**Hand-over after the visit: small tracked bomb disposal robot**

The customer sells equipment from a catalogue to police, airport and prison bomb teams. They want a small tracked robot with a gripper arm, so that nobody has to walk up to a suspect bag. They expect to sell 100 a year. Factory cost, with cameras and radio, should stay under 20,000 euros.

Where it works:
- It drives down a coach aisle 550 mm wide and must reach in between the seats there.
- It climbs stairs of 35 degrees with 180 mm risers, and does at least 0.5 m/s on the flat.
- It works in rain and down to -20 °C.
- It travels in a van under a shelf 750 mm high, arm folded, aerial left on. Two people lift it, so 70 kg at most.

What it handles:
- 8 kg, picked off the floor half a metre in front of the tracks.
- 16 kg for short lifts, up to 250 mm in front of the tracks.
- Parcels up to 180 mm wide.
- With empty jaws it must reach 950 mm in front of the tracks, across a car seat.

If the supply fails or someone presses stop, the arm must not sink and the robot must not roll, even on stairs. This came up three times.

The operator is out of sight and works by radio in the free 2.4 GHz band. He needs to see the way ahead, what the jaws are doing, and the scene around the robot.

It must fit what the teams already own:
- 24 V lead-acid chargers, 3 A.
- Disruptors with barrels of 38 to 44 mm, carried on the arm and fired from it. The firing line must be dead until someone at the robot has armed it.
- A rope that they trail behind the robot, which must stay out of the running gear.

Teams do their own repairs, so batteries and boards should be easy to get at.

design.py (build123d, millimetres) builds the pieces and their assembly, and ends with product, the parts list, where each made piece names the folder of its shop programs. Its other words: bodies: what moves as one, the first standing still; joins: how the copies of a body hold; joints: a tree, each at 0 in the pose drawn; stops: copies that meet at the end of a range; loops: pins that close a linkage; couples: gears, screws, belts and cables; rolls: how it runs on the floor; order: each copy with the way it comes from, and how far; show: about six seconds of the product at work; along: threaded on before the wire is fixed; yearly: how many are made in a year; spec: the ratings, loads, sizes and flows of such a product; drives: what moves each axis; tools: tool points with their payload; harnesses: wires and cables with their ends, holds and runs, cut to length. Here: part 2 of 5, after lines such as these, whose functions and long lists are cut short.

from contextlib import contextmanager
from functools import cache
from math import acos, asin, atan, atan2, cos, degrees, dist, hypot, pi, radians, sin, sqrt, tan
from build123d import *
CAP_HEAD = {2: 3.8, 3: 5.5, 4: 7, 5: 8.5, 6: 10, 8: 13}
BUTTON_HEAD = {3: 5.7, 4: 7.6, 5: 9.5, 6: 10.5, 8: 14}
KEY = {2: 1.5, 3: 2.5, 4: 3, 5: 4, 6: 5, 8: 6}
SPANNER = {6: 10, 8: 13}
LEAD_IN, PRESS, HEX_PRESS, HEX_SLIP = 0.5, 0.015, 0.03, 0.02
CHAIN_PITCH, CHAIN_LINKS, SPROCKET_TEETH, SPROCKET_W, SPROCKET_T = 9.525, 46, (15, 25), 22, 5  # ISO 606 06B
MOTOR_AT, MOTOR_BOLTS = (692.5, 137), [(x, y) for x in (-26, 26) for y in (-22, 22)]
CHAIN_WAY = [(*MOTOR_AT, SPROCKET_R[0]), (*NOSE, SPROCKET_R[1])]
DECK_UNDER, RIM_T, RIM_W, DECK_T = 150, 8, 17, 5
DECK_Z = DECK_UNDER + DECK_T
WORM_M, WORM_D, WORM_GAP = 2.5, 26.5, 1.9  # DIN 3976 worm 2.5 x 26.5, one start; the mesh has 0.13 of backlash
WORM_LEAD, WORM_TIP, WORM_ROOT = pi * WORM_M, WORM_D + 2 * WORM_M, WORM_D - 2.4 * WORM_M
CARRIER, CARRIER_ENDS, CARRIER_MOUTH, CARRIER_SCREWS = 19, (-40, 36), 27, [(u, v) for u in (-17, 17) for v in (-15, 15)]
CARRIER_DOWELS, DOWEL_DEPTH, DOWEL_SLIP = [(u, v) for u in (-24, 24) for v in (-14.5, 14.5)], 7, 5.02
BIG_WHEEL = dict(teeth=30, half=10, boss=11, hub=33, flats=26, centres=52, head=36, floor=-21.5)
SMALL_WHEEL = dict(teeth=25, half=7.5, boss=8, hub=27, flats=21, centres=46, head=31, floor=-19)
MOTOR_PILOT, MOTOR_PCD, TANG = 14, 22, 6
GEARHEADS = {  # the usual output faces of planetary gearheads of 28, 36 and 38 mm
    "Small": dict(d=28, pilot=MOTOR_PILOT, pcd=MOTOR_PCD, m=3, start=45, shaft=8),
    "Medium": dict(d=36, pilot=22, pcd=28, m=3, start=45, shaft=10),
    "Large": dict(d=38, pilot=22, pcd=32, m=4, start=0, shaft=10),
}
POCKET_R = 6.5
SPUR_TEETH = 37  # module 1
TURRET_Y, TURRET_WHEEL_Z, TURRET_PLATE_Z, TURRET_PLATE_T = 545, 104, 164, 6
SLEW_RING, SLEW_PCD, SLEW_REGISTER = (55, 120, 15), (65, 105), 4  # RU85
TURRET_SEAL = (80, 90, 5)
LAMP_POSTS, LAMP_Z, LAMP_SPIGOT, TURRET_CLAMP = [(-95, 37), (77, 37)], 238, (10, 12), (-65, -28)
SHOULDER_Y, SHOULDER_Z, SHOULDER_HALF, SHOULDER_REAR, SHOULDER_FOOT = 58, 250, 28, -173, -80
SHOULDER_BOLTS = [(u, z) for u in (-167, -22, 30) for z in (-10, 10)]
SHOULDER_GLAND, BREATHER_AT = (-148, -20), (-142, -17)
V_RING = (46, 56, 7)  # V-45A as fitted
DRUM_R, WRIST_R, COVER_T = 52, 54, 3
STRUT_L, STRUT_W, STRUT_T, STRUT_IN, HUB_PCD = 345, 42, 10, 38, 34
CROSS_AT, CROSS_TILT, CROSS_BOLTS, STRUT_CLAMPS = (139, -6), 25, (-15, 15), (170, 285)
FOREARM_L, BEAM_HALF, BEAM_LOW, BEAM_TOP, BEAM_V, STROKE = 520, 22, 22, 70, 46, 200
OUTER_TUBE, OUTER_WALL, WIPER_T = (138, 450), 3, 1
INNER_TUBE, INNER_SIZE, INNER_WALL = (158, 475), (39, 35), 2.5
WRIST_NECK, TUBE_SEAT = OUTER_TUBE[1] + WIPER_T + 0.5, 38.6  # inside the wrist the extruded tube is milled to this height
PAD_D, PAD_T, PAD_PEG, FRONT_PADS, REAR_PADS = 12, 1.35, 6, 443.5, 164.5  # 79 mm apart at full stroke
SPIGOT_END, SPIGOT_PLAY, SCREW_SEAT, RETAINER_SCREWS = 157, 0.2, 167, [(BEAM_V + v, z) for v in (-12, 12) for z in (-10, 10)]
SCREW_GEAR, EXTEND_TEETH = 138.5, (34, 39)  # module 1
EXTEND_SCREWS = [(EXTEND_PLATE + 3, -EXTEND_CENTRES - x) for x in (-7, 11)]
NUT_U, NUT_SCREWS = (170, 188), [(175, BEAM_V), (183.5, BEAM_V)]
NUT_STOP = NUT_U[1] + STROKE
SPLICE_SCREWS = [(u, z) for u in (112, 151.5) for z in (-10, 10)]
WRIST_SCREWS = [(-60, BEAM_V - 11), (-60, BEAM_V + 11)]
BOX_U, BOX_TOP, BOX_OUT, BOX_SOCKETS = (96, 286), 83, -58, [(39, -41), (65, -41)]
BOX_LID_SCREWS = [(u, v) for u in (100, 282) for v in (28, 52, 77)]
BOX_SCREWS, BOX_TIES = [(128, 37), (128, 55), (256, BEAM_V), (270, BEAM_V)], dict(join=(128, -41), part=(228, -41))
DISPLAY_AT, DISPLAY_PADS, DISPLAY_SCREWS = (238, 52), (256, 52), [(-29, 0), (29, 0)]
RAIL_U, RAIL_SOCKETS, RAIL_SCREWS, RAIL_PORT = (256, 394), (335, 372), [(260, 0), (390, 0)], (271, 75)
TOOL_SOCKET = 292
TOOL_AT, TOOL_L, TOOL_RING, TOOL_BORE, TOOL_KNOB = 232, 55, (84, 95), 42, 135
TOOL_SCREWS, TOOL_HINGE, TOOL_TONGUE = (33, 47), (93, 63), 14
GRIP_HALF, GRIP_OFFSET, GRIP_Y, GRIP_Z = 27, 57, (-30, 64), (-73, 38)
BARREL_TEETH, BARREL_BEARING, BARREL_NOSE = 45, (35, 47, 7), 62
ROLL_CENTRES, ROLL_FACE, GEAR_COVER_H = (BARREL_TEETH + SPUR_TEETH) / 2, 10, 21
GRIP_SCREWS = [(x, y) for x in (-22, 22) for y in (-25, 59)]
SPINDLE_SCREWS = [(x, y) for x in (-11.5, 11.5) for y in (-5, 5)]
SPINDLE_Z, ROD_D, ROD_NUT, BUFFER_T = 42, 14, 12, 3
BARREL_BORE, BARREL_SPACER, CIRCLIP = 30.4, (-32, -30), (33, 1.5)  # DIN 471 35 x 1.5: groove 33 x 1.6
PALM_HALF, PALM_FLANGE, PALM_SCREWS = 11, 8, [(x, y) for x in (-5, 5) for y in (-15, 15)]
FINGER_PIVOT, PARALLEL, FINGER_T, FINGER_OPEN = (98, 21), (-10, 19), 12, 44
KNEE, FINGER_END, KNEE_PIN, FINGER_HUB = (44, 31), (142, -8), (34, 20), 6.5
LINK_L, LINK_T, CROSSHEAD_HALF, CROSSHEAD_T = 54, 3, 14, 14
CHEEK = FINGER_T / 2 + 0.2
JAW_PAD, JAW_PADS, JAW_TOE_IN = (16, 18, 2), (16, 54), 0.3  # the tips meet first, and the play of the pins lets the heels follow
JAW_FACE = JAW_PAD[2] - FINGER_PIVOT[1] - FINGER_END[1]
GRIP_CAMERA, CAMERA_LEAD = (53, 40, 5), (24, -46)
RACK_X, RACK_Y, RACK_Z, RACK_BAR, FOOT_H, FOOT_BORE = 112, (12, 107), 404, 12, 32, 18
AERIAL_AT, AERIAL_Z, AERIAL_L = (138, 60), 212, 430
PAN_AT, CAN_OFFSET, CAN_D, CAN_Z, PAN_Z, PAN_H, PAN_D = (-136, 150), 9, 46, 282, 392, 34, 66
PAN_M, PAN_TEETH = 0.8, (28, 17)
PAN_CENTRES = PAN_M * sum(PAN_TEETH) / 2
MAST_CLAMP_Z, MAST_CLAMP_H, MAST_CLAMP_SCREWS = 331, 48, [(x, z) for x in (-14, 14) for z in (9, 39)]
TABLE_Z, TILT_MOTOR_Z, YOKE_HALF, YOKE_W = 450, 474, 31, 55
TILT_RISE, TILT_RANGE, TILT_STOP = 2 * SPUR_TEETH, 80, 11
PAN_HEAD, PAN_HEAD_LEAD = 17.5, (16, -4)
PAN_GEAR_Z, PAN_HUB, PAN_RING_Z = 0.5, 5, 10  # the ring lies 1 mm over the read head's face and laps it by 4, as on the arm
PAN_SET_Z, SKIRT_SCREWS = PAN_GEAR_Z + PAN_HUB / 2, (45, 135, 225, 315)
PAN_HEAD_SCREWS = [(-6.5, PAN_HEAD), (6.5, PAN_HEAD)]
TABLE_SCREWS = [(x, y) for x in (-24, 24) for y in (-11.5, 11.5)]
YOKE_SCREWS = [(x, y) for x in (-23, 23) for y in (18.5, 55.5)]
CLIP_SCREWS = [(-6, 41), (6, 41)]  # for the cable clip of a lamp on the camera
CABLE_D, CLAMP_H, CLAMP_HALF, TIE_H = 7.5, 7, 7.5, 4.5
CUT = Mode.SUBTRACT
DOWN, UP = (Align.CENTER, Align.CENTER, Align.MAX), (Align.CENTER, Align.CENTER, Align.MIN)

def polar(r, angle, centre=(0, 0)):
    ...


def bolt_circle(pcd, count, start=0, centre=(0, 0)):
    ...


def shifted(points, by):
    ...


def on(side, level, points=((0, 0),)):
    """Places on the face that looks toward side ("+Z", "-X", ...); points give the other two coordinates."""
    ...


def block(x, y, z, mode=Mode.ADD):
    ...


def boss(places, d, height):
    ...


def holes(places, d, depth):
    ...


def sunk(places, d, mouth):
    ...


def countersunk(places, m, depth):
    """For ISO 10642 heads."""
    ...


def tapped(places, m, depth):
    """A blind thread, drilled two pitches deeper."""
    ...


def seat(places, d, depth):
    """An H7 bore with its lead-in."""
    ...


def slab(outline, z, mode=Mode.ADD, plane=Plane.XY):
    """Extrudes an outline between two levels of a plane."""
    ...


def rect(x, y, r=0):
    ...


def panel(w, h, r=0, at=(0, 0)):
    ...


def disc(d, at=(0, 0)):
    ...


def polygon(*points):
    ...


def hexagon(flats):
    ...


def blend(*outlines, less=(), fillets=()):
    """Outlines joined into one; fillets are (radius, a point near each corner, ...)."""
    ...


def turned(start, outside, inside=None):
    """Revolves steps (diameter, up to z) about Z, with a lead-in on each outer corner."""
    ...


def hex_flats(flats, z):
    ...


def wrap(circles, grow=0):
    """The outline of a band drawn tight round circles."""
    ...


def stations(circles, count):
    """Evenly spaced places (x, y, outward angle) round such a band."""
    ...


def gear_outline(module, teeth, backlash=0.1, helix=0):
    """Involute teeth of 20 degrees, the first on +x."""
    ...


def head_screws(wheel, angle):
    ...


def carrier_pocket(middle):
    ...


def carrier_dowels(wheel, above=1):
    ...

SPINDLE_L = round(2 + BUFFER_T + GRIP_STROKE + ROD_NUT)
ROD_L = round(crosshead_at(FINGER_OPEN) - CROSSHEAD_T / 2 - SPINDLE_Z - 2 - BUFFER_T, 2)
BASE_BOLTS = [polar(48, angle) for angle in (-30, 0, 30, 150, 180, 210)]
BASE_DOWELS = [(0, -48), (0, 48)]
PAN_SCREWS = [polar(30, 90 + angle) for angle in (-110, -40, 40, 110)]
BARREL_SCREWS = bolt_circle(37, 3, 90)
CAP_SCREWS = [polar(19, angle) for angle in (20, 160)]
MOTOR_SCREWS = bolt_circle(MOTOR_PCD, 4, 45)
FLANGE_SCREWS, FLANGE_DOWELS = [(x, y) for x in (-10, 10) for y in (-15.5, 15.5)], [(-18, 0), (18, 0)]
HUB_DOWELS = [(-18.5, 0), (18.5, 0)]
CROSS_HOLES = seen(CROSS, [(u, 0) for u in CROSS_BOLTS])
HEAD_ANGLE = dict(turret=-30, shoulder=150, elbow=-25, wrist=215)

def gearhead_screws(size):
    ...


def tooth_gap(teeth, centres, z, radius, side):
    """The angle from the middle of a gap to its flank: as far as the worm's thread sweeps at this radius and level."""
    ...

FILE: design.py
def wheel_section(teeth, centres, half, z):
    root, foot = (centres - sqrt(r**2 - z**2) for r in (WORM_TIP / 2 + 0.5, WORM_TIP / 2 + 0.1))
    tip, edges = centres - WORM_D / 2 + WORM_M * (1 + (z / half) ** 2 / 2), []
    flanks = [[(r, tooth_gap(teeth, centres, z, r, side)) for r in (foot, 0.6 * foot + 0.4 * tip, tip)] for side in (-1, 1)]
    for k in range(teeth):
        middle = 360 * (k + 0.5) / teeth
        before, after = ([polar(r, middle + angle) for r, angle in flank] for flank in flanks)
        floor = [before[0], polar(root, middle + (flanks[0][0][1] + flanks[1][0][1]) / 2), after[0]]
        edges += [Edge.make_three_point_arc(*points) for points in (before[::-1], floor, after)]
        edges.append(Edge.make_line(after[2], polar(tip, middle + 360 / teeth + flanks[0][2][1])))
    return Pos(0, 0, z) * Wire(edges)


def worm_wheel(wheel):
    """Throated, so that each tooth lies on the worm along a line."""
    half, end = wheel["half"], wheel["boss"]
    with BuildPart() as part:
        add(Solid.make_loft([wheel_section(wheel["teeth"], wheel["centres"], half, half * k / 2) for k in range(-2, 3)]))
        boss(on("+Z", -end), wheel["hub"], 2 * end)
        slab(hexagon(wheel["flats"]), (-end, end), CUT)
        holes(on("+Z", half, bolt_circle(wheel["hub"] + half + 3, 8)), half, 2 * half)
    return part.part


def make_large_worm_wheel():
    return worm_wheel(BIG_WHEEL)


def make_small_worm_wheel():
    return worm_wheel(SMALL_WHEEL)


def make_spur_gear(teeth=SPUR_TEETH):
    with BuildPart() as part:
        slab(gear_outline(1, teeth), (0, 5))
        boss(on("+Z", 5), 14, 6)
        holes(on("+Z", 11), 6, 11)
        holes(on("+X", 7, [(0, 8)]), 3, 7)
    return part.part


def make_screw_gear():
    return make_spur_gear(EXTEND_TEETH[0])


def make_extension_gear():
    return make_spur_gear(EXTEND_TEETH[1])


# ---------------------------------------------------------------- turret

TURRET_COVER_SCREWS = [polar(57, angle) for angle in (0, 180, 225, 270, 315)]


def turret_outline():
    return blend(disc(126), rect((-54, 42), (0, 78), 6), fillets=[(12, (-54, 30), (42, 46))])


def make_turret_case():  # hangs under the deck with z down
    wheel, top = BIG_WHEEL, TURRET_WHEEL_Z - DECK_UNDER + SLEW_RING[2]
    with BuildPart() as part:
        slab(turret_outline(), (top - SLEW_REGISTER, CARRIER))
        holes(on("-Z", top - SLEW_REGISTER), SLEW_RING[1] + 0.02, SLEW_REGISTER)
        holes(on("+Z", CARRIER), 88, 2 * CARRIER)
        slab(blend(disc(88), less=[rect((-50, 50), (28, 50))], fillets=[(10.5, (-34, 28), (34, 28))]), (wheel["floor"], -CARRIER), CUT)
        slab(rect((-46.5, 70), carrier_pocket(wheel["centres"]), POCKET_R), (-CARRIER, CARRIER), CUT)
        holes(on("-Z", top), 88, 1)
        holes(on("-Z", top), 40, 20)
        holes(on("+X", 63, [(6, -16.5)]), 7, 23)
        holes(on("+Z", -CARRIER, carrier_dowels(wheel)), DOWEL_SLIP, SLEW_REGISTER - top - CARRIER)
        holes(on("-Z", top, bolt_circle(SLEW_PCD[1], 8, 22.5)), 5, -CARRIER - top)
        holes(on("-Z", top, bolt_circle(SLEW_PCD[1], 8, 22.5)), 4.2, 2 - CARRIER - top)
        countersunk(on("-Z", top - SLEW_REGISTER, [(u, wheel["centres"] + 15) for u in (-17, 17)]), 3, 16)
        countersunk(on("-Z", top + 1, head_screws(wheel, HEAD_ANGLE["turret"])), 3, 12)
        tapped(on("+Z", CARRIER, TURRET_COVER_SCREWS), 3, 7)
    return part.part


def make_turret_cover():
    with BuildPart() as part:
        slab(turret_outline(), (0, COVER_T))
        countersunk(on("+Z", COVER_T, TURRET_COVER_SCREWS + shifted(CARRIER_SCREWS, (0, BIG_WHEEL["centres"]))), 3, COVER_T)
        holes(on("+Z", COVER_T, carrier_dowels(BIG_WHEEL)), DOWEL_SLIP, COVER_T)
    return part.part


def make_turret_spindle():  # z = 0 at the worm wheel
    top, ring = TURRET_PLATE_Z - TURRET_WHEEL_Z, DECK_UNDER - TURRET_WHEEL_Z
    with BuildPart() as part:
        turned(-11, [(29.5, 11), (36, ring - 14), (SLEW_RING[0] - 0.02, ring), (TURRET_SEAL[0], top - 8), (120, top)])
        hex_flats(BIG_WHEEL["flats"] - HEX_SLIP, (-11, 11))
        tapped(on("-Z", -11), 6, 14)
        holes(on("+Z", top, bolt_circle(SLEW_PCD[0], 8, 22.5)), 5.5, top - ring)
        holes(on("+Z", top, bolt_circle(SLEW_PCD[0], 8, 22.5)), 10, 5.5)
        holes(on("+Z", top, BASE_BOLTS), 6, 8)
        holes(on("+Z", top, BASE_DOWELS), 6, 8)
    return part.part


def make_spindle_washer():
    with BuildPart() as part:
        boss(on("+Z", 0), 36, 5)
        countersunk(on("+Z", 5), 6, 5)
    return part.part


def make_turret_plate():
    t = TURRET_PLATE_T
    with BuildPart() as part:
        spine = rect((-SHOULDER_HALF, SHOULDER_HALF), (SHOULDER_Y + SHOULDER_REAR - 4, SHOULDER_Y + DRUM_R), 6)
        wings = wrap([(*post, 13) for post in LAMP_POSTS])
        slab(blend(disc(120), spine, wings, panel(40, 24, 6, TURRET_CLAMP), panel(40, 24, 0, (-40, TURRET_CLAMP[1]))), (0, t))
        holes(on("+Z", t, BASE_BOLTS), 6.6, t)
        holes(on("+Z", t, BASE_DOWELS), 6.05, t)
        holes(on("+Z", t, [TURRET_CLAMP]), 4, t)
        countersunk(on("-Z", 0, [(z, SHOULDER_Y + u) for u, z in SHOULDER_BOLTS] + LAMP_POSTS), 6, t)
    return part.part


def make_lamp_post():
    height = LAMP_Z - 20 - TURRET_PLATE_Z - TURRET_PLATE_T
    with BuildPart() as part:
        turned(0, [(18, height)])
        tapped(on("-Z", 0), 6, 13)
        holes(on("+Z", height), LAMP_SPIGOT[0], LAMP_SPIGOT[1] + 1)
        holes(on("+Y", 9, [(0, height - LAMP_SPIGOT[1] / 2)]), 4, 6)
    return part.part


def make_lamp_spigot():  # screwed on the stud of lamp or camera; the set screw bears in its waist
    d, length = LAMP_SPIGOT
    with BuildPart() as part:
        turned(0, [(d - 0.1, 3.5), (d - 1, length - 3.5), (d - 0.1, length)])
        holes(on("+Z", length), 6, length)
    return part.part


# ---------------------------------------------------------------- shoulder and lower link

SHOULDER_COVER_SCREWS = [*(polar(47.5, angle) for angle in (-25, 10, 60, 120, 170)), (-167, -6), (-167, -62)]
SHOULDER_CARRIER_SCREWS = shifted(CARRIER_SCREWS, (0, -BIG_WHEEL["centres"]))


def shoulder_outline():
    box = [rect((SHOULDER_REAR, 0), (SHOULDER_FOOT, 5)), rect((0, DRUM_R), (SHOULDER_FOOT, 0))]
    return blend(disc(2 * DRUM_R), *box, fillets=[(8.5, (-DRUM_R, 5)), (5, (SHOULDER_REAR, 5))])


def make_shoulder_housing():
    wheel, back, face = BIG_WHEEL, -SHOULDER_HALF, SHOULDER_HALF - COVER_T
    with BuildPart() as part:
        slab(shoulder_outline(), (back, face))
        holes(on("+Z", face), 87, face + CARRIER)
        slab(blend(disc(87), less=[disc(61), rect((-50, 50), (-50, -12))], fillets=[(6.2, (-42, -12), (-28, -12), (28, -12), (42, -12))]), (wheel["floor"], -CARRIER), CUT)
        slab(rect((-60, 46.5), carrier_pocket(-wheel["centres"]), POCKET_R), (-CARRIER, face), CUT)
        slab(rect((-60, -28.5), (-75, -50), POCKET_R), (-CARRIER, face), CUT)  # room for the motor's adapter
        slab(rect((SHOULDER_REAR + 10, -35.5), (-75, -2), POCKET_R), (back + 4, face), CUT)
        slab(rect((-42, 35), (-50, -10), POCKET_R), (CARRIER - 1, face), CUT)
        boss(on("+Z", -CARRIER), 61, CARRIER - 11)
        seat(on("+Z", -11), 52, 15)  # 6205
        holes(on("-Z", back), 44, 2)
        countersunk(on("-Z", back, SHOULDER_CARRIER_SCREWS + head_screws(wheel, HEAD_ANGLE["shoulder"])), 3, 9)
        tapped(on("+Z", face, SHOULDER_COVER_SCREWS), 3, 7)
        holes(on("-Y", SHOULDER_FOOT, SHOULDER_BOLTS[2:]), 6, 9)
        tapped(on("-Y", SHOULDER_FOOT, SHOULDER_BOLTS[:2]), 6, 11)
        holes(on("-Z", back, [SHOULDER_GLAND]), 12, 4)  # M12 x 1.5
        holes(on("-X", SHOULDER_REAR, [(SHOULDER_GLAND[1], 0)]), 16, 10)  # M16 x 1.5
        holes(on("+Y", 5, [BREATHER_AT]), 8, 7)
        holes(on("-Z", back, carrier_dowels(wheel, -1)), DOWEL_SLIP, 9)
    return part.part


def make_shoulder_cover():
    out, face = SHOULDER_HALF, SHOULDER_HALF - COVER_T
    with BuildPart() as part:
        slab(shoulder_outline(), (face, out))
        slab(wrap([(0, 0, 31), (-31, -67.9, 3), (31, -67.9, 3)]), (CARRIER, face))
        boss(on("+Z", 11), 61, CARRIER - 11)
        seat(on("-Z", 11), 52, 15)  # 6205
        holes(on("+Z", out), 44, 2)
        holes(on("+Z", out, SHOULDER_COVER_SCREWS), 3.4, COVER_T)
        countersunk(on("+Z", out, SHOULDER_CARRIER_SCREWS), 3, 9)
        holes(on("+Z", out, carrier_dowels(BIG_WHEEL, -1)), DOWEL_SLIP, 9)
        boss(on("+Z", CARRIER, [SHOULDER_GLAND]), 20, face - CARRIER)
        holes(on("+Z", out, [SHOULDER_GLAND]), 12, out - CARRIER)  # M12 x 1.5
    return part.part


def joint_shaft(wheel, journal, width, flats):
    """Two journals, and hexagons on which the worm wheel and the hubs are pressed."""
    middle, end = wheel["boss"], STRUT_IN - 0.5
    seat_end, corners, small = middle + width - 0.5, round(wheel["flats"] * 1.135, 1), round(flats * 1.135, 1)
    with BuildPart() as part:
        turned(-end, [(small, -seat_end), (journal + 0.01, -middle), (corners, middle), (journal + 0.01, seat_end), (small, end)])
        hex_flats(wheel["flats"] + HEX_PRESS, (-middle, middle))
        hex_flats(flats + HEX_PRESS, (seat_end, end))
        hex_flats(flats + HEX_PRESS, (-end, -seat_end))
    return part.part


def make_shoulder_shaft():
    return joint_shaft(BIG_WHEEL, 25, 15, 21)


def make_elbow_shaft():
    return joint_shaft(SMALL_WHEEL, 20, 12, 17)


def joint_hub(half, nose, flats):
    with BuildPart() as part:
        turned(half - 2, [(nose, half + 0.5), (V_RING[0], half + V_RING[2]), (58, STRUT_IN)])
        slab(hexagon(flats), (half - 2, STRUT_IN), CUT)
        holes(on("+Z", STRUT_IN, bolt_circle(HUB_PCD, 6, 30)), 5, STRUT_IN - half - 0.5)
        holes(on("+Z", STRUT_IN, HUB_DOWELS), 5 - PRESS, STRUT_IN - half - 0.5)
    return part.part


def make_shoulder_hub():
    return joint_hub(SHOULDER_HALF, 28, 21)


def make_elbow_hub():
    return joint_hub(BEAM_HALF, 26, 17)


def make_strut():
    with BuildPart() as part:
        slab(blend(rect((0, STRUT_L), (-STRUT_W / 2, STRUT_W / 2)), disc(47), disc(47, (STRUT_L, 0))), (0, STRUT_T))
        holes(on("+Z", STRUT_T, bolt_circle(HUB_PCD, 6, 30) + bolt_circle(HUB_PCD, 6, 30, (STRUT_L, 0))), 5.5, STRUT_T)
        holes(on("+Z", STRUT_T, HUB_DOWELS + shifted(HUB_DOWELS, (STRUT_L, 0))), 5.05, STRUT_T)
        countersunk(on("-Z", 0, CROSS_HOLES), 6, STRUT_T)
        holes(on("+Z", STRUT_T, [(u, 0) for u in STRUT_CLAMPS]), 4, STRUT_T)
    return part.part


def make_cross_member():
    points = [(u, 6) for u in CROSS_BOLTS]
    with BuildPart() as part:
        eyes = [wrap([(-2, y - 4, 8), (2, y + 4, 8)]) for y in (-17, 17)]
        slab(blend(panel(42, 2 * STRUT_IN), less=eyes), (0, 12))
        tapped(on("+Y", STRUT_IN, points) + on("-Y", -STRUT_IN, points), 6, 12)
    return part.part


def make_cable_clamp():
    with BuildPart() as part:  # one half; the cables lie along z
        slab(blend(rect((-14, 14), (0, CLAMP_H)), less=[disc(CABLE_D - 0.4, (x, 0)) for x in (-CLAMP_HALF, CLAMP_HALF)]), (-6, 6))
        holes(on("+Y", CLAMP_H), 4.5, CLAMP_H)
    return part.part


# ---------------------------------------------------------------- forearm

BEAM_CARRIER_SCREWS = shifted(CARRIER_SCREWS, (0, BEAM_V))
ELBOW_COVER_SCREWS = [*(polar(45.5, angle) for angle in (165, 215, 270, 325)), (128, 27), (128, 65)]
WRIST_COVER_SCREWS = [polar(47, angle) for angle in (20, 225, 275, 330)]
BEAM_POCKET = carrier_pocket(BEAM_V)


def elbow_outline(end):
    beam = [rect((-DRUM_R, end), (BEAM_LOW, BEAM_TOP)), rect((-DRUM_R, 0), (0, BEAM_LOW))]
    return blend(disc(2 * DRUM_R), *beam, fillets=[(18, (-DRUM_R, BEAM_TOP), (47, BEAM_LOW))])


def screw_boss():
    """The lead screw's bearings stand inside the tail of the inner tube."""
    return panel(33, 29, 2, (BEAM_V, 0))


def make_elbow_housing():
    back, start, wall = -BEAM_HALF, OUTER_TUBE[0], OUTER_WALL + SPIGOT_PLAY
    with BuildPart() as part:
        slab(elbow_outline(start), (back, CARRIER))
        slab(rect((BEAM_LOW + wall, BEAM_TOP - wall), (wall - BEAM_HALF, BEAM_HALF - wall), 1), (start, SPIGOT_END), plane=Plane.YZ)
        slab(screw_boss(), (SPIGOT_END, SCREW_SEAT), plane=Plane.YZ)
        wire_way = wrap([(24, 18, POCKET_R), (54, 34, POCKET_R)])
        gear_room = [panel(30, 28, 0, (125, BEAM_V)), panel(12.5, 37, 4.2, (SCREW_GEAR + 1.75, BEAM_V)), panel(12, 19, 4.2, (SCREW_GEAR + 5.5, BEAM_V))]
        slab(blend(disc(78), rect((-46.5, 122), BEAM_POCKET, POCKET_R), wire_way, *gear_room), (-CARRIER, CARRIER), CUT)
        boss(on("+Z", -CARRIER), 50, CARRIER - 8)
        seat(on("+Z", -8), 42, 12)  # 6004
        holes(on("-Z", back), 36, 2)
        slab(rect((105, 120), (29, 54), POCKET_R), (back, -CARRIER), CUT)
        seat(on("+X", SCREW_SEAT, [(BEAM_V, 0)]), 22, 14)  # two 608
        holes(on("+X", SCREW_SEAT, [(BEAM_V, 0)]), 16, 20)
        tapped(on("+X", SCREW_SEAT, RETAINER_SCREWS), 3, 7)
        tapped(on("+Y", BEAM_TOP - wall, SPLICE_SCREWS[2:]) + on("-Y", BEAM_LOW + wall, SPLICE_SCREWS[2:]), 5, 8.5)
        holes(on("+Y", BEAM_TOP, SPLICE_SCREWS[:2]), 5, 5)
        countersunk(on("-Z", back, BEAM_CARRIER_SCREWS + head_screws(SMALL_WHEEL, HEAD_ANGLE["elbow"])), 3, COVER_T)
        holes(on("-Z", back, carrier_dowels(SMALL_WHEEL)), DOWEL_SLIP, COVER_T)
        tapped(on("+Z", CARRIER, ELBOW_COVER_SCREWS), 3, 7)
        holes(on("-Z", back, BOX_SCREWS[:2]), 3, COVER_T)
    return part.part


def make_elbow_cover():
    with BuildPart() as part:
        slab(elbow_outline(OUTER_TUBE[0] - 0.2), (CARRIER, BEAM_HALF))
        boss(on("+Z", 8), 50, CARRIER - 8)
        seat(on("-Z", 8), 42, 12)  # 6004
        holes(on("+Z", BEAM_HALF), 36, 2)
        countersunk(on("+Z", BEAM_HALF, ELBOW_COVER_SCREWS + BEAM_CARRIER_SCREWS), 3, COVER_T)
        holes(on("+Z", BEAM_HALF, carrier_dowels(SMALL_WHEEL)), DOWEL_SLIP, COVER_T)
    return part.part


def make_bearing_retainer():
    with BuildPart() as part:
        slab(blend(screw_boss(), less=[disc(17, (BEAM_V, 0))]), (0, 3))
        countersunk(on("+Z", 3, RETAINER_SCREWS), 3, 3)
    return part.part


def make_splice_strap():
    with BuildPart() as part:
        slab(rect((102, 162), (-18, 18), 3), (0, 3))
        holes(on("+Z", 3, SPLICE_SCREWS), 5.5, 3)
    return part.part


def box_tube(ends, high, wide, wall):
    slab(blend(panel(high, wide, wall, (BEAM_V, 0)), less=[panel(high - 2 * wall, wide - 2 * wall, 0, (BEAM_V, 0))]), ends, plane=Plane.YZ)


def pad_places(u, high, wide):
    """Two on each face of a tube, so that they also take the wrist's twist."""
    places = []
    for side, s in (("+", 1), ("-", -1)):
        places += on(side + "Y", BEAM_V + s * high / 2, [(u, -9.5), (u, 9.5)]) + on(side + "Z", s * wide / 2, [(u, BEAM_V - 11.5), (u, BEAM_V + 11.5)])
    return places


def make_outer_tube():
    high, wide = BEAM_TOP - BEAM_LOW, 2 * BEAM_HALF
    with BuildPart() as part:
        box_tube(OUTER_TUBE, high, wide, OUTER_WALL)
        slab(panel(18, 34, 4.5, (OUTER_TUBE[0], BEAM_V)), (-BEAM_HALF, OUTER_WALL - BEAM_HALF), CUT)  # the extension's gears meet here
        holes(on("+Y", BEAM_TOP, SPLICE_SCREWS[2:]), 5.5, high)
        holes(pad_places(FRONT_PADS, high, wide), PAD_PEG, OUTER_WALL)
        holes(on("+Y", BEAM_TOP, RAIL_SCREWS) + on("-Z", -BEAM_HALF, BOX_SCREWS[2:]), 3, OUTER_WALL)
    return part.part


def make_inner_tube():
    high, wide = INNER_SIZE
    with BuildPart() as part:
        box_tube(INNER_TUBE, high, wide, INNER_WALL)
        for side in (-1, 1):
            levels = sorted(BEAM_V + side * v for v in (TUBE_SEAT / 2, high))
            slab(rect((WRIST_NECK - POCKET_R, FOREARM_L), levels, POCKET_R), (-wide, wide), CUT)
        holes(pad_places(REAR_PADS, high, wide), PAD_PEG, INNER_WALL)
        holes(on("+Z", wide / 2, shifted(WRIST_SCREWS, (FOREARM_L, 0))), 5.4, wide)  # self-clinching nuts M4
        countersunk(on("+Z", wide / 2, NUT_SCREWS) + on("-Z", -wide / 2, NUT_SCREWS), 3, INNER_WALL)
        slab(panel(24, 24, 4.5, (INNER_TUBE[1], 0)), (high / 2 - BEAM_V - INNER_WALL, high / 2 - BEAM_V), CUT, Plane.XZ)  # the wrist motor's leads
    return part.part


def make_tube_wiper():
    with BuildPart() as part:
        lip = panel(INNER_SIZE[0] - 0.4, INNER_SIZE[1] - 0.4, INNER_WALL)
        slab(blend(panel(BEAM_TOP - BEAM_LOW, 2 * BEAM_HALF, OUTER_WALL), less=[lip]), (0, WIPER_T))
    return part.part


def make_slide_pad():  # its head is faced to suit each pair of tubes
    with BuildPart() as part:
        turned(-INNER_WALL + 0.1, [(PAD_PEG + 0.08, 0), (PAD_D, PAD_T)])
    return part.part


def box_outline():
    return rect(BOX_U, (BEAM_LOW, BOX_TOP), 4)


def make_forearm_box():
    floor = -BEAM_HALF - 3
    with BuildPart() as part:
        slab(box_outline(), (BOX_OUT, -BEAM_HALF))
        slab(rect((BOX_U[0] + 8, BOX_U[1] - 8), (BEAM_LOW + 3, BOX_TOP - 3), POCKET_R), (BOX_OUT, floor), CUT)
        slab(blend(rect((105, 120), (29, 54), POCKET_R), rect((132, 251), (BEAM_LOW + 3, 67.5), POCKET_R)), (floor, -BEAM_HALF), CUT)
        holes(on("+Z", -BEAM_HALF, BOX_SCREWS), 3.4, 3)
        holes(on("+Z", -BEAM_HALF, [RAIL_PORT]), 9, 3)
        tapped(on("-Z", BOX_OUT, BOX_LID_SCREWS), 3, 7)
        holes(on("-X", BOX_U[0], BOX_SOCKETS), 16, 8.5)  # M16 x 1.5
        holes(on("-Y", BEAM_LOW, EXTEND_SCREWS), 3.4, 3)
    return part.part


def make_box_lid():
    with BuildPart() as part:
        slab(box_outline(), (0, 2))
        holes(on("+Z", 2, BOX_LID_SCREWS + shifted(DISPLAY_SCREWS, DISPLAY_AT)), 3.4, 2)
        holes(on("+Z", 2, [DISPLAY_PADS]), 14, 2)  # wide, so that the leads stay clear of its edge
    return part.part


def make_motor_plate():
    with BuildPart() as part:
        slab(rect((-14.3, 18), (-21, 17), 2), (0, 6))
        holes(on("+Z", 6), MOTOR_PILOT, 6)
        countersunk(on("-Z", 0, MOTOR_SCREWS), 3, 6)
        tapped(on("-Y", -21, [(-7, 3), (11, 3)]), 3, 6.5)
    return part.part


def make_socket_rail():
    height = BOX_TOP - BEAM_TOP
    with BuildPart() as part:  # stands on the tube; y is to the left
        slab(rect(RAIL_U, (-12, BEAM_HALF), 4), (0, height))
        slab(rect((RAIL_U[0] + 8, RAIL_U[1] - 8), (-9, BEAM_HALF - 3), 3.5), (0, height - 4), CUT)
        holes(on("+Z", height, [(u, 3) for u in (TOOL_SOCKET, *RAIL_SOCKETS)]), 12, 4)  # M12 x 1.5
        countersunk(on("+Z", height, [(u, -z) for u, z in RAIL_SCREWS]), 3, height)
        block((RAIL_PORT[0] - 4.5, RAIL_PORT[0] + 10), (BEAM_HALF - 8, BEAM_HALF), (0, height - 4), CUT)
    return part.part


def make_tool_bracket():
    height = TOOL_RING[0] - 24 - BEAM_HALF
    with BuildPart() as part:
        block((-15, 15), (BEAM_V - 20, BEAM_V + 15), (0, height))
        tapped(on("+Z", height, [(0, v) for v in TOOL_SCREWS]), 6, 14)
    return part.part


def clamp_half(side, inner):
    """Half of the ring with its ear, from inner beside the tool's axis outward."""
    x, y = TOOL_RING
    ear = rect(sorted((x + 11 * side, x + 23 * side)), (y, TOOL_KNOB + 9), 3)
    gaps = [disc(TOOL_BORE, TOOL_RING), rect((x - 11, x + 11), (y, y + 60)), rect(sorted((x + inner * side, x - 40 * side)), (y - 40, y + 40))]
    return blend(disc(74, TOOL_RING), ear, less=gaps, fillets=[(POCKET_R, (x + 23 * side, y + 29))])


def make_tool_clamp():
    x, y = TOOL_RING
    with BuildPart() as part:  # the tool lies along z; x is to the right
        leg, tongue = rect((x - 24, x - 6), (8, y - 22), 3), wrap([(x - 11, TOOL_HINGE[1] + 3.5, 11), (*TOOL_HINGE, 8)])
        slab(blend(clamp_half(-1, 6), leg, fillets=[(POCKET_R, (x - 24, y - 28))]), (-TOOL_L / 2, TOOL_L / 2))
        slab(blend(leg, tongue, less=[disc(TOOL_BORE, TOOL_RING)], fillets=[(5.2, (x - 6, TOOL_HINGE[1] - 8))]), (-TOOL_TONGUE, TOOL_TONGUE))
        holes(on("+Z", TOOL_TONGUE, [TOOL_HINGE]), 6 - PRESS, 2 * TOOL_TONGUE)
        holes(on("-X", x - 23, [(TOOL_KNOB, 0)]), 6, 12)
        holes(on("+X", x - 6, [(v, 0) for v in TOOL_SCREWS]), 6.6, 18)
        holes(on("+X", x - 4, [(v, 0) for v in TOOL_SCREWS]), 11, 6)
    return part.part


def make_tool_cap():
    """Hinged, so that the knob closes it on barrels of 38 to 44 mm."""
    x, y = TOOL_RING
    with BuildPart() as part:
        slab(blend(clamp_half(1, 11), wrap([(*TOOL_HINGE, 8), (*polar(29, -25, TOOL_RING), 8)]), less=[disc(TOOL_BORE, TOOL_RING)]), (-TOOL_L / 2, TOOL_L / 2))
        slab(rect((y - 50, TOOL_HINGE[1] + 14), (-TOOL_TONGUE - 0.15, TOOL_TONGUE + 0.15), 4.2), (x, x + 40), CUT, Plane.YZ)
        slab(panel(24, 26, 5.5, (y, 0)), (x + 32, x + 40), CUT, Plane.YZ)
        holes(on("+Z", TOOL_L / 2, [TOOL_HINGE]), 6.1, TOOL_L)
        holes(on("+X", x + 30, [(TOOL_KNOB, 0)]), 9, 20)
    return part.part


def wrist_outline():
    neck = WRIST_NECK - FOREARM_L
    beam = [rect((neck, WRIST_R), (BEAM_LOW, BEAM_TOP)), rect((-WRIST_R, 0), (-9, BEAM_LOW)), rect((0, WRIST_R), (0, BEAM_LOW))]
    drum = wrap([(0, 0, WRIST_R), (12 - WRIST_R, -9, 12)])
    return blend(drum, *beam, fillets=[(22, (WRIST_R, BEAM_TOP)), (8.5, (-WRIST_R, BEAM_LOW))])


def make_wrist_housing():
    back, wide = -BEAM_HALF, INNER_SIZE[1]
    with BuildPart() as part:
        slab(wrist_outline(), (back, CARRIER))
        slab(blend(disc(78), rect((-49, 46.5), BEAM_POCKET, POCKET_R), rect((-49, -20), (-10, 44), POCKET_R)), (-CARRIER, CARRIER), CUT)
        slab(panel(50, TUBE_SEAT + 0.1, POCKET_R, (-63, BEAM_V)), (-wide / 2, CARRIER), CUT)
        boss(on("+Z", -CARRIER), 46, CARRIER - 8)
        seat(on("+Z", -8), 37 - PRESS, 7)  # 6805
        holes(on("-Z", back), 32, 7)
        countersunk(on("-Z", back, BEAM_CARRIER_SCREWS + head_screws(SMALL_WHEEL, HEAD_ANGLE["wrist"])), 3, COVER_T)
        holes(on("-Z", back, carrier_dowels(SMALL_WHEEL)), DOWEL_SLIP, COVER_T)
        countersunk(on("-Z", back, WRIST_SCREWS), 4, 5)
        tapped(on("+Z", CARRIER, WRIST_COVER_SCREWS), 3, 7)
        holes(on("-X", -WRIST_R, [(1, -12)]), 12, 5.5)  # M12 x 1.5
    return part.part


def make_wrist_cover():
    with BuildPart() as part:
        slab(wrist_outline(), (CARRIER, BEAM_HALF))
        slab(panel(18, 36, 2, (-59, BEAM_V)), (INNER_SIZE[1] / 2, CARRIER))
        boss(on("+Z", 8), 46, CARRIER - 8)
        seat(on("-Z", 8), 37, 7)  # 6805
        holes(on("-Z", 15), 32, 4.5)
        countersunk(on("+Z", BEAM_HALF, WRIST_COVER_SCREWS + BEAM_CARRIER_SCREWS), 3, COVER_T)
        holes(on("+Z", BEAM_HALF, carrier_dowels(SMALL_WHEEL)), DOWEL_SLIP, COVER_T)
        countersunk(on("+Z", BEAM_HALF, WRIST_SCREWS), 4, 5)
    return part.part


def make_wrist_shaft():
    face = GRIP_HALF - GRIP_OFFSET
    with BuildPart() as part:
        turned(face, [(V_RING[0], -23), (28, -15), (24.99, -8), (23.8, 8), (13.93, 12)])
        hex_flats(SMALL_WHEEL["flats"] - HEX_SLIP, (-8, 8))
        tapped(on("+Z", 12), 6, 13)
        holes(on("+Z", -23, FLANGE_SCREWS), 4.5, 7)
        holes(on("+Z", -23, FLANGE_SCREWS), 7.5, 4)
        holes(on("+Z", -23, FLANGE_DOWELS), 4 - PRESS, 7)
    return part.part


def make_shaft_cap():
    with BuildPart() as part:
        turned(8, [(24.99, 15), (28, 18)], [(14, 12), (6.6, 18)])
        sunk(on("+Z", 18), 6.6, 2.24 * 6)
    return part.part


# ---------------------------------------------------------------- gripper


def grip_outline():
    return rect((-GRIP_HALF, GRIP_HALF), GRIP_Y, 5)

def make_gripper_body():
    (rear, front), motor = GRIP_Z, [(0, ROLL_CENTRES)]
    with BuildPart() as part:
        slab(grip_outline(), GRIP_Z)
        slab(rect((-24.5, 24.5), (-26, 60), 18), (rear, -30), CUT)
        holes(on("+Z", front), 40, 68)
        seat(on("+Z", front) + on("-Z", -30), BARREL_BEARING[1] - PRESS, BARREL_BEARING[2])
        holes(on("-Z", -30, motor), 31, 64)
        holes(on("+Z", front, motor), MOTOR_PILOT, 4)
        countersunk(on("+Z", front, shifted(MOTOR_SCREWS, motor[0])), 3, 4)
        tapped(on("+Z", front, GRIP_SCREWS) + on("-Z", rear, GRIP_SCREWS), 3, 8)
        tapped(on("-X", -GRIP_HALF, [(y, z) for z, y in FLANGE_SCREWS]), 4, 8.5)
        holes(on("-X", -GRIP_HALF, [(y, z) for z, y in FLANGE_DOWELS]), 4.05, 4.5)
        tapped(on("+X", GRIP_HALF, [(26, -6), (54, -6)]), 4, 8)
        holes(on("+X", GRIP_HALF, [CAMERA_LEAD]), 6, 3)
    return part.part


def make_gear_cover():
    with BuildPart() as part:
        slab(grip_outline(), (0, GEAR_COVER_H))
        slab(blend(disc(49), disc(41, (0, ROLL_CENTRES))), (0, GEAR_COVER_H - 3), CUT)
        holes(on("+Z", GEAR_COVER_H), 41, 3)
        countersunk(on("+Z", GEAR_COVER_H, GRIP_SCREWS), 3, GEAR_COVER_H)
    return part.part


def make_gripper_back():
    with BuildPart() as part:
        slab(grip_outline(), (0, 4))
        countersunk(on("-Z", 0, [*GRIP_SCREWS, (-6, 0), (6, 0)]), 3, 4)
        holes(on("+Z", 4, [(0, 30)]), 12, 4)  # M12 x 1.5
    return part.part


def make_roll_barrel():
    journal, nose = BARREL_BEARING[0] - 0.01, BARREL_NOSE - SPINDLE_Z
    with BuildPart() as part:
        turned(-42, [(journal, BARREL_SPACER[0] - CIRCLIP[1] - 0.1), (CIRCLIP[0], BARREL_SPACER[0]), (journal, 38), (38, 39), (40, BARREL_NOSE)])
        slab(Rot(0, 0, 90) * gear_outline(1, BARREL_TEETH), (39, 39.5 + ROLL_FACE))
        holes(on("-Z", -42), BARREL_BORE, 42 + SPINDLE_Z)
        holes(on("+Z", BARREL_NOSE), MOTOR_PILOT, nose)
        countersunk(on("+Z", BARREL_NOSE, SPINDLE_SCREWS), 3, nose)
        tapped(on("+Z", BARREL_NOSE, PALM_SCREWS), 4, 10)
    return part.part


def make_barrel_spacer():  # pressed up to the inner ring, it takes out the end play and keeps the circlip's lugs off the outer one
    length = BARREL_SPACER[1] - BARREL_SPACER[0]
    with BuildPart() as part:
        boss(on("+Z", 0), 38.5, length)
        holes(on("+Z", length), BARREL_BEARING[0] - 0.04, length)
    return part.part


def make_roll_pinion():
    length = ROLL_FACE + 5.5
    with BuildPart() as part:
        slab(gear_outline(1, SPUR_TEETH), (0, ROLL_FACE))
        boss(on("+Z", 0), 16, length)
        holes(on("+Z", length), 8, length)
        block((0, 5.4), (-1.5, 1.5), (0, length), CUT)  # DIN 6885 keyway
        holes(on("+Y", 8, [(0, ROLL_FACE + 2.8)]), 3, 7)
    return part.part


def make_barrel_plug():
    with BuildPart() as part:
        turned(0, [(BARREL_BORE + 0.04, 5)], [(7.9, 5)])
    return part.part


def make_palm():
    (along, across), (back, out) = FINGER_PIVOT, shifted([FINGER_PIVOT], PARALLEL)[0]
    flange, front = BARREL_NOSE + PALM_FLANGE, along + 8
    with BuildPart() as part:
        head = wrap([(-out, back, 7.5), (out, back, 7.5), (across, along, 8), (-across, along, 8)])
        slab(blend(head, rect((-16, 16), (BARREL_NOSE, back)), fillets=[(8.5, (-16, back - 7.5), (16, back - 7.5))]), (-PALM_HALF, PALM_HALF), plane=Plane.XZ)
        block((-16, 16), (-20, 20), (BARREL_NOSE, flange))
        for ends in ((-60, -10.5), (10.5, 60)):
            slab(rect(ends, (-CHEEK, CHEEK), 4.2), (flange, front), CUT)
        holes(on("+Z", front), ROD_D, front - BARREL_NOSE)
        holes(on("+Z", flange, PALM_SCREWS), 4.5, PALM_FLANGE)
        holes(on("+Y", PALM_HALF, [(-out, back), (-across, along), (across, along), (out, back)]), 6 - PRESS, 2 * PALM_HALF)
    return part.part


def make_push_rod():
    with BuildPart() as part:  # the spindle runs in the M6 thread at its rear end
        turned(-ROD_L, [(ROD_D - 0.08, 0)])
        holes(on("+Z", 0), 8, 13)
        holes(on("+Z", 0), 6.8, ROD_L - ROD_NUT)
        holes(on("-Z", -ROD_L), 6, ROD_NUT)
    return part.part


def make_rod_buffer():  # 90 Shore A, about 1 kN/mm: at full open the spindle runs up to 1 kN at most, which 0.3 N m frees
    with BuildPart() as part:
        slab(blend(disc(ROD_D - 1), less=[disc(7.5)]), (0, BUFFER_T))
    return part.part


def finger_bar(knee, r, pins):
    """One side of a finger's parallelogram; x runs forward from its pivot and y outward, when closed."""
    top, ends = FINGER_T / 2, [(0, 0), FINGER_END]
    with BuildPart() as part:
        legs = [wrap([(*end, FINGER_HUB), (*knee, r)]) for end in ends]
        slab(blend(*legs, fillets=[(14, (knee[0] + 1, knee[1] - 1.1 * r))]), (-top, top))
        holes(on("+Z", top), 6.05, FINGER_T)
        holes(on("+Z", top, pins), 5.05, FINGER_T)
    return part.part


def make_finger():
    return finger_bar((KNEE[0], KNEE[1] - 5), 9, [KNEE_PIN, FINGER_END])


def make_finger_guide():
    return finger_bar(KNEE, 5.5, [FINGER_END])


def make_jaw():
    half, ear, waist = CHEEK + LINK_T, PARALLEL, (14, 8)
    heel, hollow, tip = JAW_PADS[0] + JAW_PAD[0] / 2, JAW_PADS[1] - JAW_PAD[0] / 2, JAW_PADS[1] + JAW_PAD[0] / 2
    with BuildPart() as part:
        with BuildSketch(Plane.XY.offset(-half)) as outline:
            with BuildLine():
                Polyline((heel, JAW_FACE + JAW_TOE_IN), (-5, JAW_FACE + JAW_TOE_IN), polar(7, 205, ear))
                ThreePointArc(*(polar(7, angle, ear) for angle in (205, 130, 55)))
                Line(polar(7, 55, ear), waist)
                ThreePointArc(waist, (40, 3), (tip, JAW_FACE + 4))
                Polyline((tip, JAW_FACE + 4), (tip, JAW_FACE), (hollow, JAW_FACE))
                ThreePointArc((hollow, JAW_FACE), ((heel + hollow) / 2, JAW_FACE + 4), (heel, JAW_FACE + JAW_TOE_IN))
            make_face()
            fillet(min(outline.vertices(), key=lambda v: dist((v.X, v.Y), waist)), 14)
        extrude(amount=2 * half)
        block((-20, FINGER_HUB + 1.5), (-30, 30), (-CHEEK, CHEEK), CUT)
        holes(on("+Z", half, [(0, 0), ear]), 5 - PRESS, 2 * half)
    return part.part


def make_jaw_pad():
    with BuildPart() as part:
        slab(panel(*JAW_PAD[:2], 1), (0, JAW_PAD[2]))
    return part.part


def make_finger_link():
    with BuildPart() as part:
        slab(wrap([(0, 0, 5.5), (LINK_L, 0, 5.5)]), (0, LINK_T))
        holes(on("+Z", LINK_T, [(0, 0), (LINK_L, 0)]), 5, LINK_T)
    return part.part


def make_link_pin():
    half = CHEEK + LINK_T
    with BuildPart() as part:
        turned(-half - 2.5, [(4.96, -half - 0.75), (4, -half), (4.96, half), (8, half + 1.5)])
    return part.part


def make_crosshead():
    top, ends = FINGER_T / 2, [(0, -CROSSHEAD_HALF), (0, CROSSHEAD_HALF)]
    with BuildPart() as part:
        slab(wrap([(*end, CROSSHEAD_T / 2) for end in ends]), (-top, top))
        holes(on("+Z", top, ends), 5, FINGER_T)
        holes(on("+X", CROSSHEAD_T / 2), 8.4, CROSSHEAD_T)
    return part.part


def make_camera_plate():
    with BuildPart() as part:
        slab(rect((20, 60), (-13, 50), 4), (0, 4))
        holes(on("+Z", 4, [(26, -6), (54, -6)]), 4.5, 4)
        countersunk(on("-Z", 0, [(GRIP_CAMERA[1], GRIP_CAMERA[2] + z) for z in (12, 36)]), 4, 4)
    return part.part


# ---------------------------------------------------------------- rack and camera post


def make_rack_foot():
    with BuildPart() as part:
        slab(panel(16, 22, 2), (0, FOOT_H))
        seat(on("+Z", FOOT_H), RACK_BAR + 0.3, FOOT_BORE)
        holes(on("-Z", 0), 5, FOOT_H - FOOT_BORE)
        holes(on("+Y", 11, [(0, FOOT_H - 8)]), 4, 8)
    return part.part


def make_rack_leg():
    with BuildPart() as part:
        boss(on("+Z", 0), RACK_BAR, RACK_Z - DECK_Z - FOOT_H + FOOT_BORE)
    return part.part


def make_rack_rail():
    with BuildPart() as part:
        Box(2 * RACK_X + RACK_BAR, RACK_BAR, RACK_BAR)
    return part.part


def make_rack_rung():
    with BuildPart() as part:
        boss(on("+Z", 0), 10, RACK_Y[1] - RACK_Y[0] - RACK_BAR)
    return part.part


def make_antenna_bracket():
    legs, reach = [(0, y) for y in RACK_Y], (AERIAL_AT[0] - RACK_X, AERIAL_AT[1])
    with BuildPart() as part:
        slab(blend(rect((-8, 12), (RACK_Y[0] - 12, RACK_Y[1] + 12), 5), wrap([(8, reach[1], 15), (*reach, 15)])), (0, 10))
        holes(on("+Z", 10, legs), RACK_BAR + 0.3, 10)
        holes(on("+Z", 10, [reach]), 16, 10)  # M16 x 1.5
        holes(on("+X", 12, [(y, 5) for y in RACK_Y]), 4, 9)
    return part.part


def make_mast_clamp():
    can = (PAN_AT[0] + RACK_X, PAN_AT[1] - CAN_OFFSET - RACK_Y[1])
    with BuildPart() as part:
        slab(blend(rect((-22, 22), (0.5, 20)), less=[disc(RACK_BAR), disc(CAN_D, can)]), (0, MAST_CLAMP_H))
        tapped(on("-Y", 0.5, MAST_CLAMP_SCREWS), 4, 8.5)
    return part.part


def make_clamp_cap():
    with BuildPart() as part:
        slab(blend(rect((-22, 22), (-12.5, -0.5)), less=[disc(RACK_BAR)]), (0, MAST_CLAMP_H))
        countersunk(on("-Y", -12.5, MAST_CLAMP_SCREWS), 4, 12)
    return part.part


def make_pan_can():
    length, axis = PAN_Z - CAN_Z, (0, CAN_OFFSET)
    motor = (0, CAN_OFFSET - PAN_CENTRES)
    with BuildPart() as part:
        boss(on("+Z", -length), CAN_D, length - 4)
        boss(on("+Z", -4, [axis]), PAN_D, 4)
        holes(on("-Z", -length), 42, length - 4)
        holes(on("+Z", 0, [axis, motor]), 10, 4)
        holes(on("+Z", 0, shifted([PAN_HEAD_LEAD], axis)), 5, 4)
        holes(on("+Z", 0, bolt_circle(17, 2, 0, motor)), 2.4, 4)
        holes(on("+Z", 0, shifted(PAN_SCREWS + PAN_HEAD_SCREWS, axis)), 3.4, 4)
        holes(on("+X", CAN_D / 2, [(0, 4 - length)]), 3.4, CAN_D)
    return part.part


def make_can_bottom():
    with BuildPart() as part:
        turned(-3, [(CAN_D, 0), (41.9, 8)])
        holes(on("+Z", 8), 28, 6)
        holes(on("+Z", 2), 12, 5)  # M12 x 1.5
        holes(on("+X", 21, [(0, 4)]), 3, 42)
    return part.part


def make_pan_housing():
    with BuildPart() as part:
        turned(0, [(PAN_D, PAN_H)], [(53, 15), (28 - PRESS, 23), (24, 26), (28 - PRESS, PAN_H)])  # two 6001
        tapped(on("-Z", 0, PAN_SCREWS), 3, 8)
        holes(on("+X", PAN_D / 2, [(0, PAN_SET_Z)]), 4, 8)  # the key reaches the gear's set screw
    return part.part


def make_pan_spacer():
    with BuildPart() as part:
        turned(0, [(16.5, 3)], [(12.1, 3)])
    return part.part


def skirt_screws():
    """Round the pan table's rim, for a rain cover."""
    return [Rot(0, 0, angle) * on("+X", 36, [(0, TABLE_Z - PAN_Z - 5)])[0] for angle in SKIRT_SCREWS]


def make_pan_table():
    top = TABLE_Z - PAN_Z
    with BuildPart() as part:
        turned(PAN_GEAR_Z, [(11.99, PAN_H), (16.5, PAN_H + 1), (72, top)])
        holes(on("+Z", top), 6, top)
        block((5.5, 7), (-6, 6), (PAN_GEAR_Z, PAN_GEAR_Z + PAN_HUB + 1), CUT)
        slab(blend(rect((-7.5, 28), (-7.5, 7.5), 4.5), rect((-7.5, 7.5), (-13, 13), 4.5)), (top - 17, top), CUT)
        holes(on("-Y", -36, [(0, top - 6)]), 6, 24)
        countersunk(on("-Z", PAN_H + 1, TABLE_SCREWS), 3, top)
        tapped(skirt_screws(), 3, 7)
    return part.part


def make_pan_gear():
    top = 15 - PAN_GEAR_Z
    with BuildPart() as part:
        boss(on("+Z", 0), 19.5, PAN_HUB)
        slab(gear_outline(PAN_M, PAN_TEETH[0]), (PAN_HUB, PAN_RING_Z - PAN_GEAR_Z))
        boss(on("+Z", 0), 16.5, top)
        holes(on("+Z", top), 12, top)
        holes(on("+X", 10, [(0, PAN_HUB / 2)]), 3, 6)
    return part.part


def make_pan_pinion():  # runs under the magnet ring
    top = PAN_RING_Z - PAN_GEAR_Z - 0.5
    with BuildPart() as part:
        boss(on("+Z", 0), 11, PAN_HUB)
        slab(gear_outline(PAN_M, PAN_TEETH[1]), (PAN_HUB, top))
        holes(on("+Z", top), 4, top)
        holes(on("+X", 6, [(0, PAN_HUB / 2)]), 3, 6)
    return part.part


def make_tilt_barrel():
    foot = TABLE_Z - TILT_MOTOR_Z
    with BuildPart() as part:
        slab(blend(disc(44), rect((-15, 15), (foot, 0)), fillets=[(8.5, (-15, -16), (15, -16))]), (-YOKE_HALF, YOKE_HALF))
        holes(on("+Z", YOKE_HALF), 30, 2 * YOKE_HALF)
        slab(rect((-6, 6), (-7.5, 28), 4.5), (12, -foot), CUT, Plane.XZ)
        tapped(on("+Z", YOKE_HALF, BARREL_SCREWS) + on("-Z", -YOKE_HALF, BARREL_SCREWS), 3, 7.5)
        tapped(on("-Y", foot, [(y, x) for x, y in TABLE_SCREWS]), 3, 8)
    return part.part


def yoke_outline():
    return wrap([(0, 0, 23), (4, 20, YOKE_W / 2 - 4), (0, TILT_RISE, YOKE_W / 2), (-4, 20, YOKE_W / 2 - 4)])


def make_gear_arm():
    with BuildPart() as part:  # z is outward
        slab(yoke_outline(), (0, 6))
        holes(on("+Z", 6), MOTOR_PILOT, 6)
        countersunk(on("+Z", 6, MOTOR_SCREWS + BARREL_SCREWS), 3, 6)
        holes(on("+Z", 6, YOKE_SCREWS), 3, 6)
        holes(on("+Z", 6, [(0, SPUR_TEETH)]), 5, 6)
        seat(on("-Z", 0, [(0, TILT_RISE)]), 13 - PRESS, 5)  # 686
        holes(on("+Z", 6, [(0, TILT_RISE)]), 11, 1)
    return part.part


def make_idler_stud():
    with BuildPart() as part:
        turned(0, [(5.02, 6), (10, 6.9), (5.96, 18.4)])
    return part.part


def make_yoke_cover():
    with BuildPart() as part:
        slab(yoke_outline(), (0, 14.5))
        slab(blend(*(disc(41, (0, k * SPUR_TEETH)) for k in range(3)), rect((-15, 15), (0, TILT_RISE))), (0, 12.5), CUT)
        countersunk(on("+Z", 14.5, YOKE_SCREWS), 3, 14.5)
    return part.part


def make_idle_arm():
    swing = TILT_RANGE - 2.5
    with BuildPart() as part:  # z is outward
        slab(yoke_outline(), (0, 20))
        holes(on("+Z", 20), 30, 20)
        countersunk(on("+Z", 20, BARREL_SCREWS), 3, 20)
        tapped(on("+Z", 20, CAP_SCREWS + CLIP_SCREWS), 3, 7)
        seat(on("-Z", 0, [(0, TILT_RISE)]), 13 - PRESS, 5)  # 686
        holes(on("-Z", 0, [(0, TILT_RISE)]), 11, 18.5)
        with BuildSketch():  # the trunnion's pin stops at the ends of this groove
            with BuildLine(mode=Mode.PRIVATE) as way:
                CenterArc((0, TILT_RISE), TILT_STOP, -90 - swing, 2 * swing)
            SlotArc(way.edge(), 5)
        extrude(amount=5, mode=CUT)
    return part.part


def make_motor_cap():
    with BuildPart() as part:
        turned(0, [(46, 15)])
        holes(on("-Z", 0), 30, 12)
        countersunk(on("+Z", 15, CAP_SCREWS), 3, 15)
    return part.part


def make_trunnion():
    with BuildPart() as part:
        turned(-3.5, [(30, -0.5), (8, 0), (5.99, 18)])
        block((2.5, 4), (-3, 3), (7, 18), CUT)
        countersunk(on("+Z", -0.5, bolt_circle(20, 2)), 3, 3)
        holes(on("+Z", -0.5, [(0, -TILT_STOP)]), 4 - PRESS, 3)
    return part.part


def make_rain_hood():
    with BuildPart() as part:
        slab(rect((-27, 27), (-42, 58), 4), (0, 2))
        holes(on("+Z", 2, [(-8, 0), (8, 0)]), 4.5, 2)
    return part.part


# ---------------------------------------------------------------- bought parts


@cache
def make_screw(standard, m, length):
    with BuildPart() as part:
        boss(on("-Z", 0), m, length)
        top, key = 0, KEY[m] * 0.8
        if standard == "ISO4762":
            top, key = m, KEY[m]
            boss(on("+Z", 0), CAP_HEAD[m], m)
        elif standard == "ISO7380":
            top, r = 0.55 * m, BUTTON_HEAD[m] / 2
            revolve(Plane.XZ * polygon((0, 0), (r, 0), (r, 0.15 * top), (0.9 * r, 0.4 * top), (0.5 * r, top), (0, top)), Axis.Z)
        elif standard == "ISO10642":
            Cone(m / 2, 1.12 * m, 0.62 * m, align=DOWN)
        elif standard == "ISO4026":
            key = m / 2
        if standard == "ISO4017":
            slab(hexagon(SPANNER[m]), (0, 0.66 * m))
        else:
            slab(hexagon(key), (top - 0.4 * m, top), CUT)
    return part.part


def stepped(start, outside, bore=0):
    """A bought round part: steps (diameter, up to z), with a bore right through."""
    with BuildPart() as part:
        for (d, high), low in zip(outside, [start, *(z for _, z in outside)]):
            boss(on("+Z", low), d, high - low)
        if bore:
            holes(on("-Z", start), bore, outside[-1][1] - start)
    return part.part


def make_lock_nut():
    with BuildPart() as part:
        slab(hexagon(13), (0, 6.8))
        boss(on("+Z", 6.8), 11, 2.4)
        holes(on("-Z", 0), 8, 10)
    return part.part


def make_inner_ring(bore, outside, width):  # balls, cages and seals are not drawn
    return stepped(0, [(bore + 0.32 * (outside - bore), width)], bore)


def make_outer_ring(bore, outside, width, flange=0):
    return stepped(0, [(outside + 3, flange), (outside, width)] if flange else [(outside, width)], bore + 0.32 * (outside - bore) + 0.6)


def make_clip(groove, outside, thickness, mouth):
    with BuildPart() as part:
        slab(blend(disc(outside), less=[disc(groove), rect((0, outside), (-mouth / 2, mouth / 2))]), (0, thickness))
    return part.part


def make_circlip():
    groove, thickness = CIRCLIP
    eyes = [polar(groove / 2 + 2.8, angle) for angle in (-14, 14)]
    with BuildPart() as part:
        slab(blend(disc(groove + 6, (-0.9, 0)), *(disc(5.5, at) for at in eyes), less=[disc(groove), rect((0, groove), (-2.5, 2.5))]), (0, thickness))
        holes(on("+Z", thickness, eyes), 2.5, thickness)
    return part.part


def make_slew_inner():
    with BuildPart() as part:
        add(stepped(0, [(84, SLEW_RING[2])], SLEW_RING[0]))
        holes(on("+Z", SLEW_RING[2], bolt_circle(SLEW_PCD[0], 8, 22.5)), 5, SLEW_RING[2])
    return part.part


def make_slew_outer():
    with BuildPart() as part:
        add(stepped(0, [SLEW_RING[1:]], 84.2))
        holes(on("+Z", SLEW_RING[2], bolt_circle(SLEW_PCD[1], 8, 22.5)), 5.5, SLEW_RING[2])
    return part.part


def make_gearmotor(d, length, screws=tuple(MOTOR_SCREWS), m=3, pilot=MOTOR_PILOT, shaft=8, can=None):
    """Gearhead, motor and brush cap behind the face at z = 0; can is the motor's own diameter and length."""
    can_d, can_l = can or (d - 1, 0.6 * length)
    with BuildPart() as part:
        add(stepped(-length, [(can_d - 3, 5 - length), (can_d, can_l - length), (d, 0), (pilot - 0.04, 2)]))
        holes(on("+Z", 2), shaft + 0.06, 12)
        holes(on("+Z", 0, screws), m, 8)
    return part.part


def make_worm_motor(size, length, can):
    face = GEARHEADS[size]
    return make_gearmotor(face["d"], length, gearhead_screws(size), face["m"], face["pilot"], face["shaft"], can)


def make_tang_shaft(d):
    with BuildPart() as part:
        boss(on("+Z", -10), d, 25.5)
        for side in (-1, 1):
            block((-d, d), (side * (TANG / 2 - 0.03), side * d), (7, 16), CUT)
    return part.part


def make_flat_shaft(d, neck=8, length=18):
    with BuildPart() as part:
        add(stepped(-10, [(neck, 2), (d - 0.01, length)]))
        block((d / 2 - 0.5, d), (-d, d), (5, length), CUT)
    return part.part


def make_keyed_shaft():
    with BuildPart() as part:
        add(stepped(-10, [(8, 2), (7.97, 21.5)]))
        block((0, 5.2), (-1.49, 1.49), (5, 21.5))
    return part.part


def make_grip_spindle():
    return stepped(-10, [(10, 1.5), (6, SPINDLE_L)])


def make_track_motor():
    with BuildPart() as part:
        slab(panel(70, 70, 8), (0, 52))
        boss(on("-X", -35, [(0, 29)]), 56, 100)
        boss(on("-X", -135, [(0, 29)]), 50, 30)  # brake
        holes(on("+Z", 52), 16.06, 20)
        holes(on("-Z", 0, MOTOR_BOLTS), 6, 14)
    return part.part


def make_track_motor_shaft():
    with BuildPart() as part:
        add(stepped(32, [(16, 53), (11.98, 62)]))
        block((0, 7.5), (-1.98, 1.98), (53, 62))
        holes(on("+Z", 62), 5, 12)
    return part.part


def make_chain():
    with BuildPart() as part:
        for z in (-2.4, SPROCKET_T + 0.4):
            slab(blend(wrap(CHAIN_WAY, 4.1), less=[wrap(CHAIN_WAY, -4.1)]), (z, z + 2))
        rollers = [p[:2] for p in stations(CHAIN_WAY, CHAIN_LINKS)]
        boss(on("+Z", -0.4, rollers), 6.35, SPROCKET_T + 0.8)
        boss(on("+Z", -3.4, rollers), 3.3, SPROCKET_T + 6.8)
    return part.part


def make_lead_screw():
    with BuildPart() as part:
        add(stepped(SCREW_GEAR, [(5.99, SCREW_GEAR + 11), (8, SCREW_SEAT - 14.75), (6, SCREW_SEAT - 14), (8.008, SCREW_SEAT), (12, NUT_STOP), (8, NUT_STOP + 1.05), (12, NUT_STOP + 4)]))
        block((2.5, 4), (-3, 3), (SCREW_GEAR, SCREW_GEAR + 10.5), CUT)
    return part.part


def make_lead_nut():
    with BuildPart() as part:
        slab(panel(33.6, 29.6, 1, (BEAM_V, 0)), NUT_U, plane=Plane.YZ)
        holes(on("-X", NUT_U[0], [(BEAM_V, 0)]), 12.1, NUT_U[1] - NUT_U[0])
        holes(on("+Z", 14.8, NUT_SCREWS) + on("-Z", -14.8, NUT_SCREWS), 3, 7)
    return part.part


def make_slip_ring():
    with BuildPart() as part:
        boss(on("+Z", 0), 22, 29)
        holes(on("+Z", 29), 8.06, 19.5)
        holes(on("-Z", 0, [(-6, 0), (6, 0)]), 3, 8)
    return part.part


def make_read_head():
    with BuildPart() as part:
        block((-3.5, 3.5), (-10, 10), (0, 9))
        holes(on("-Z", 0, [(0, -6.5), (0, 6.5)]), 3, 7)
    return part.part
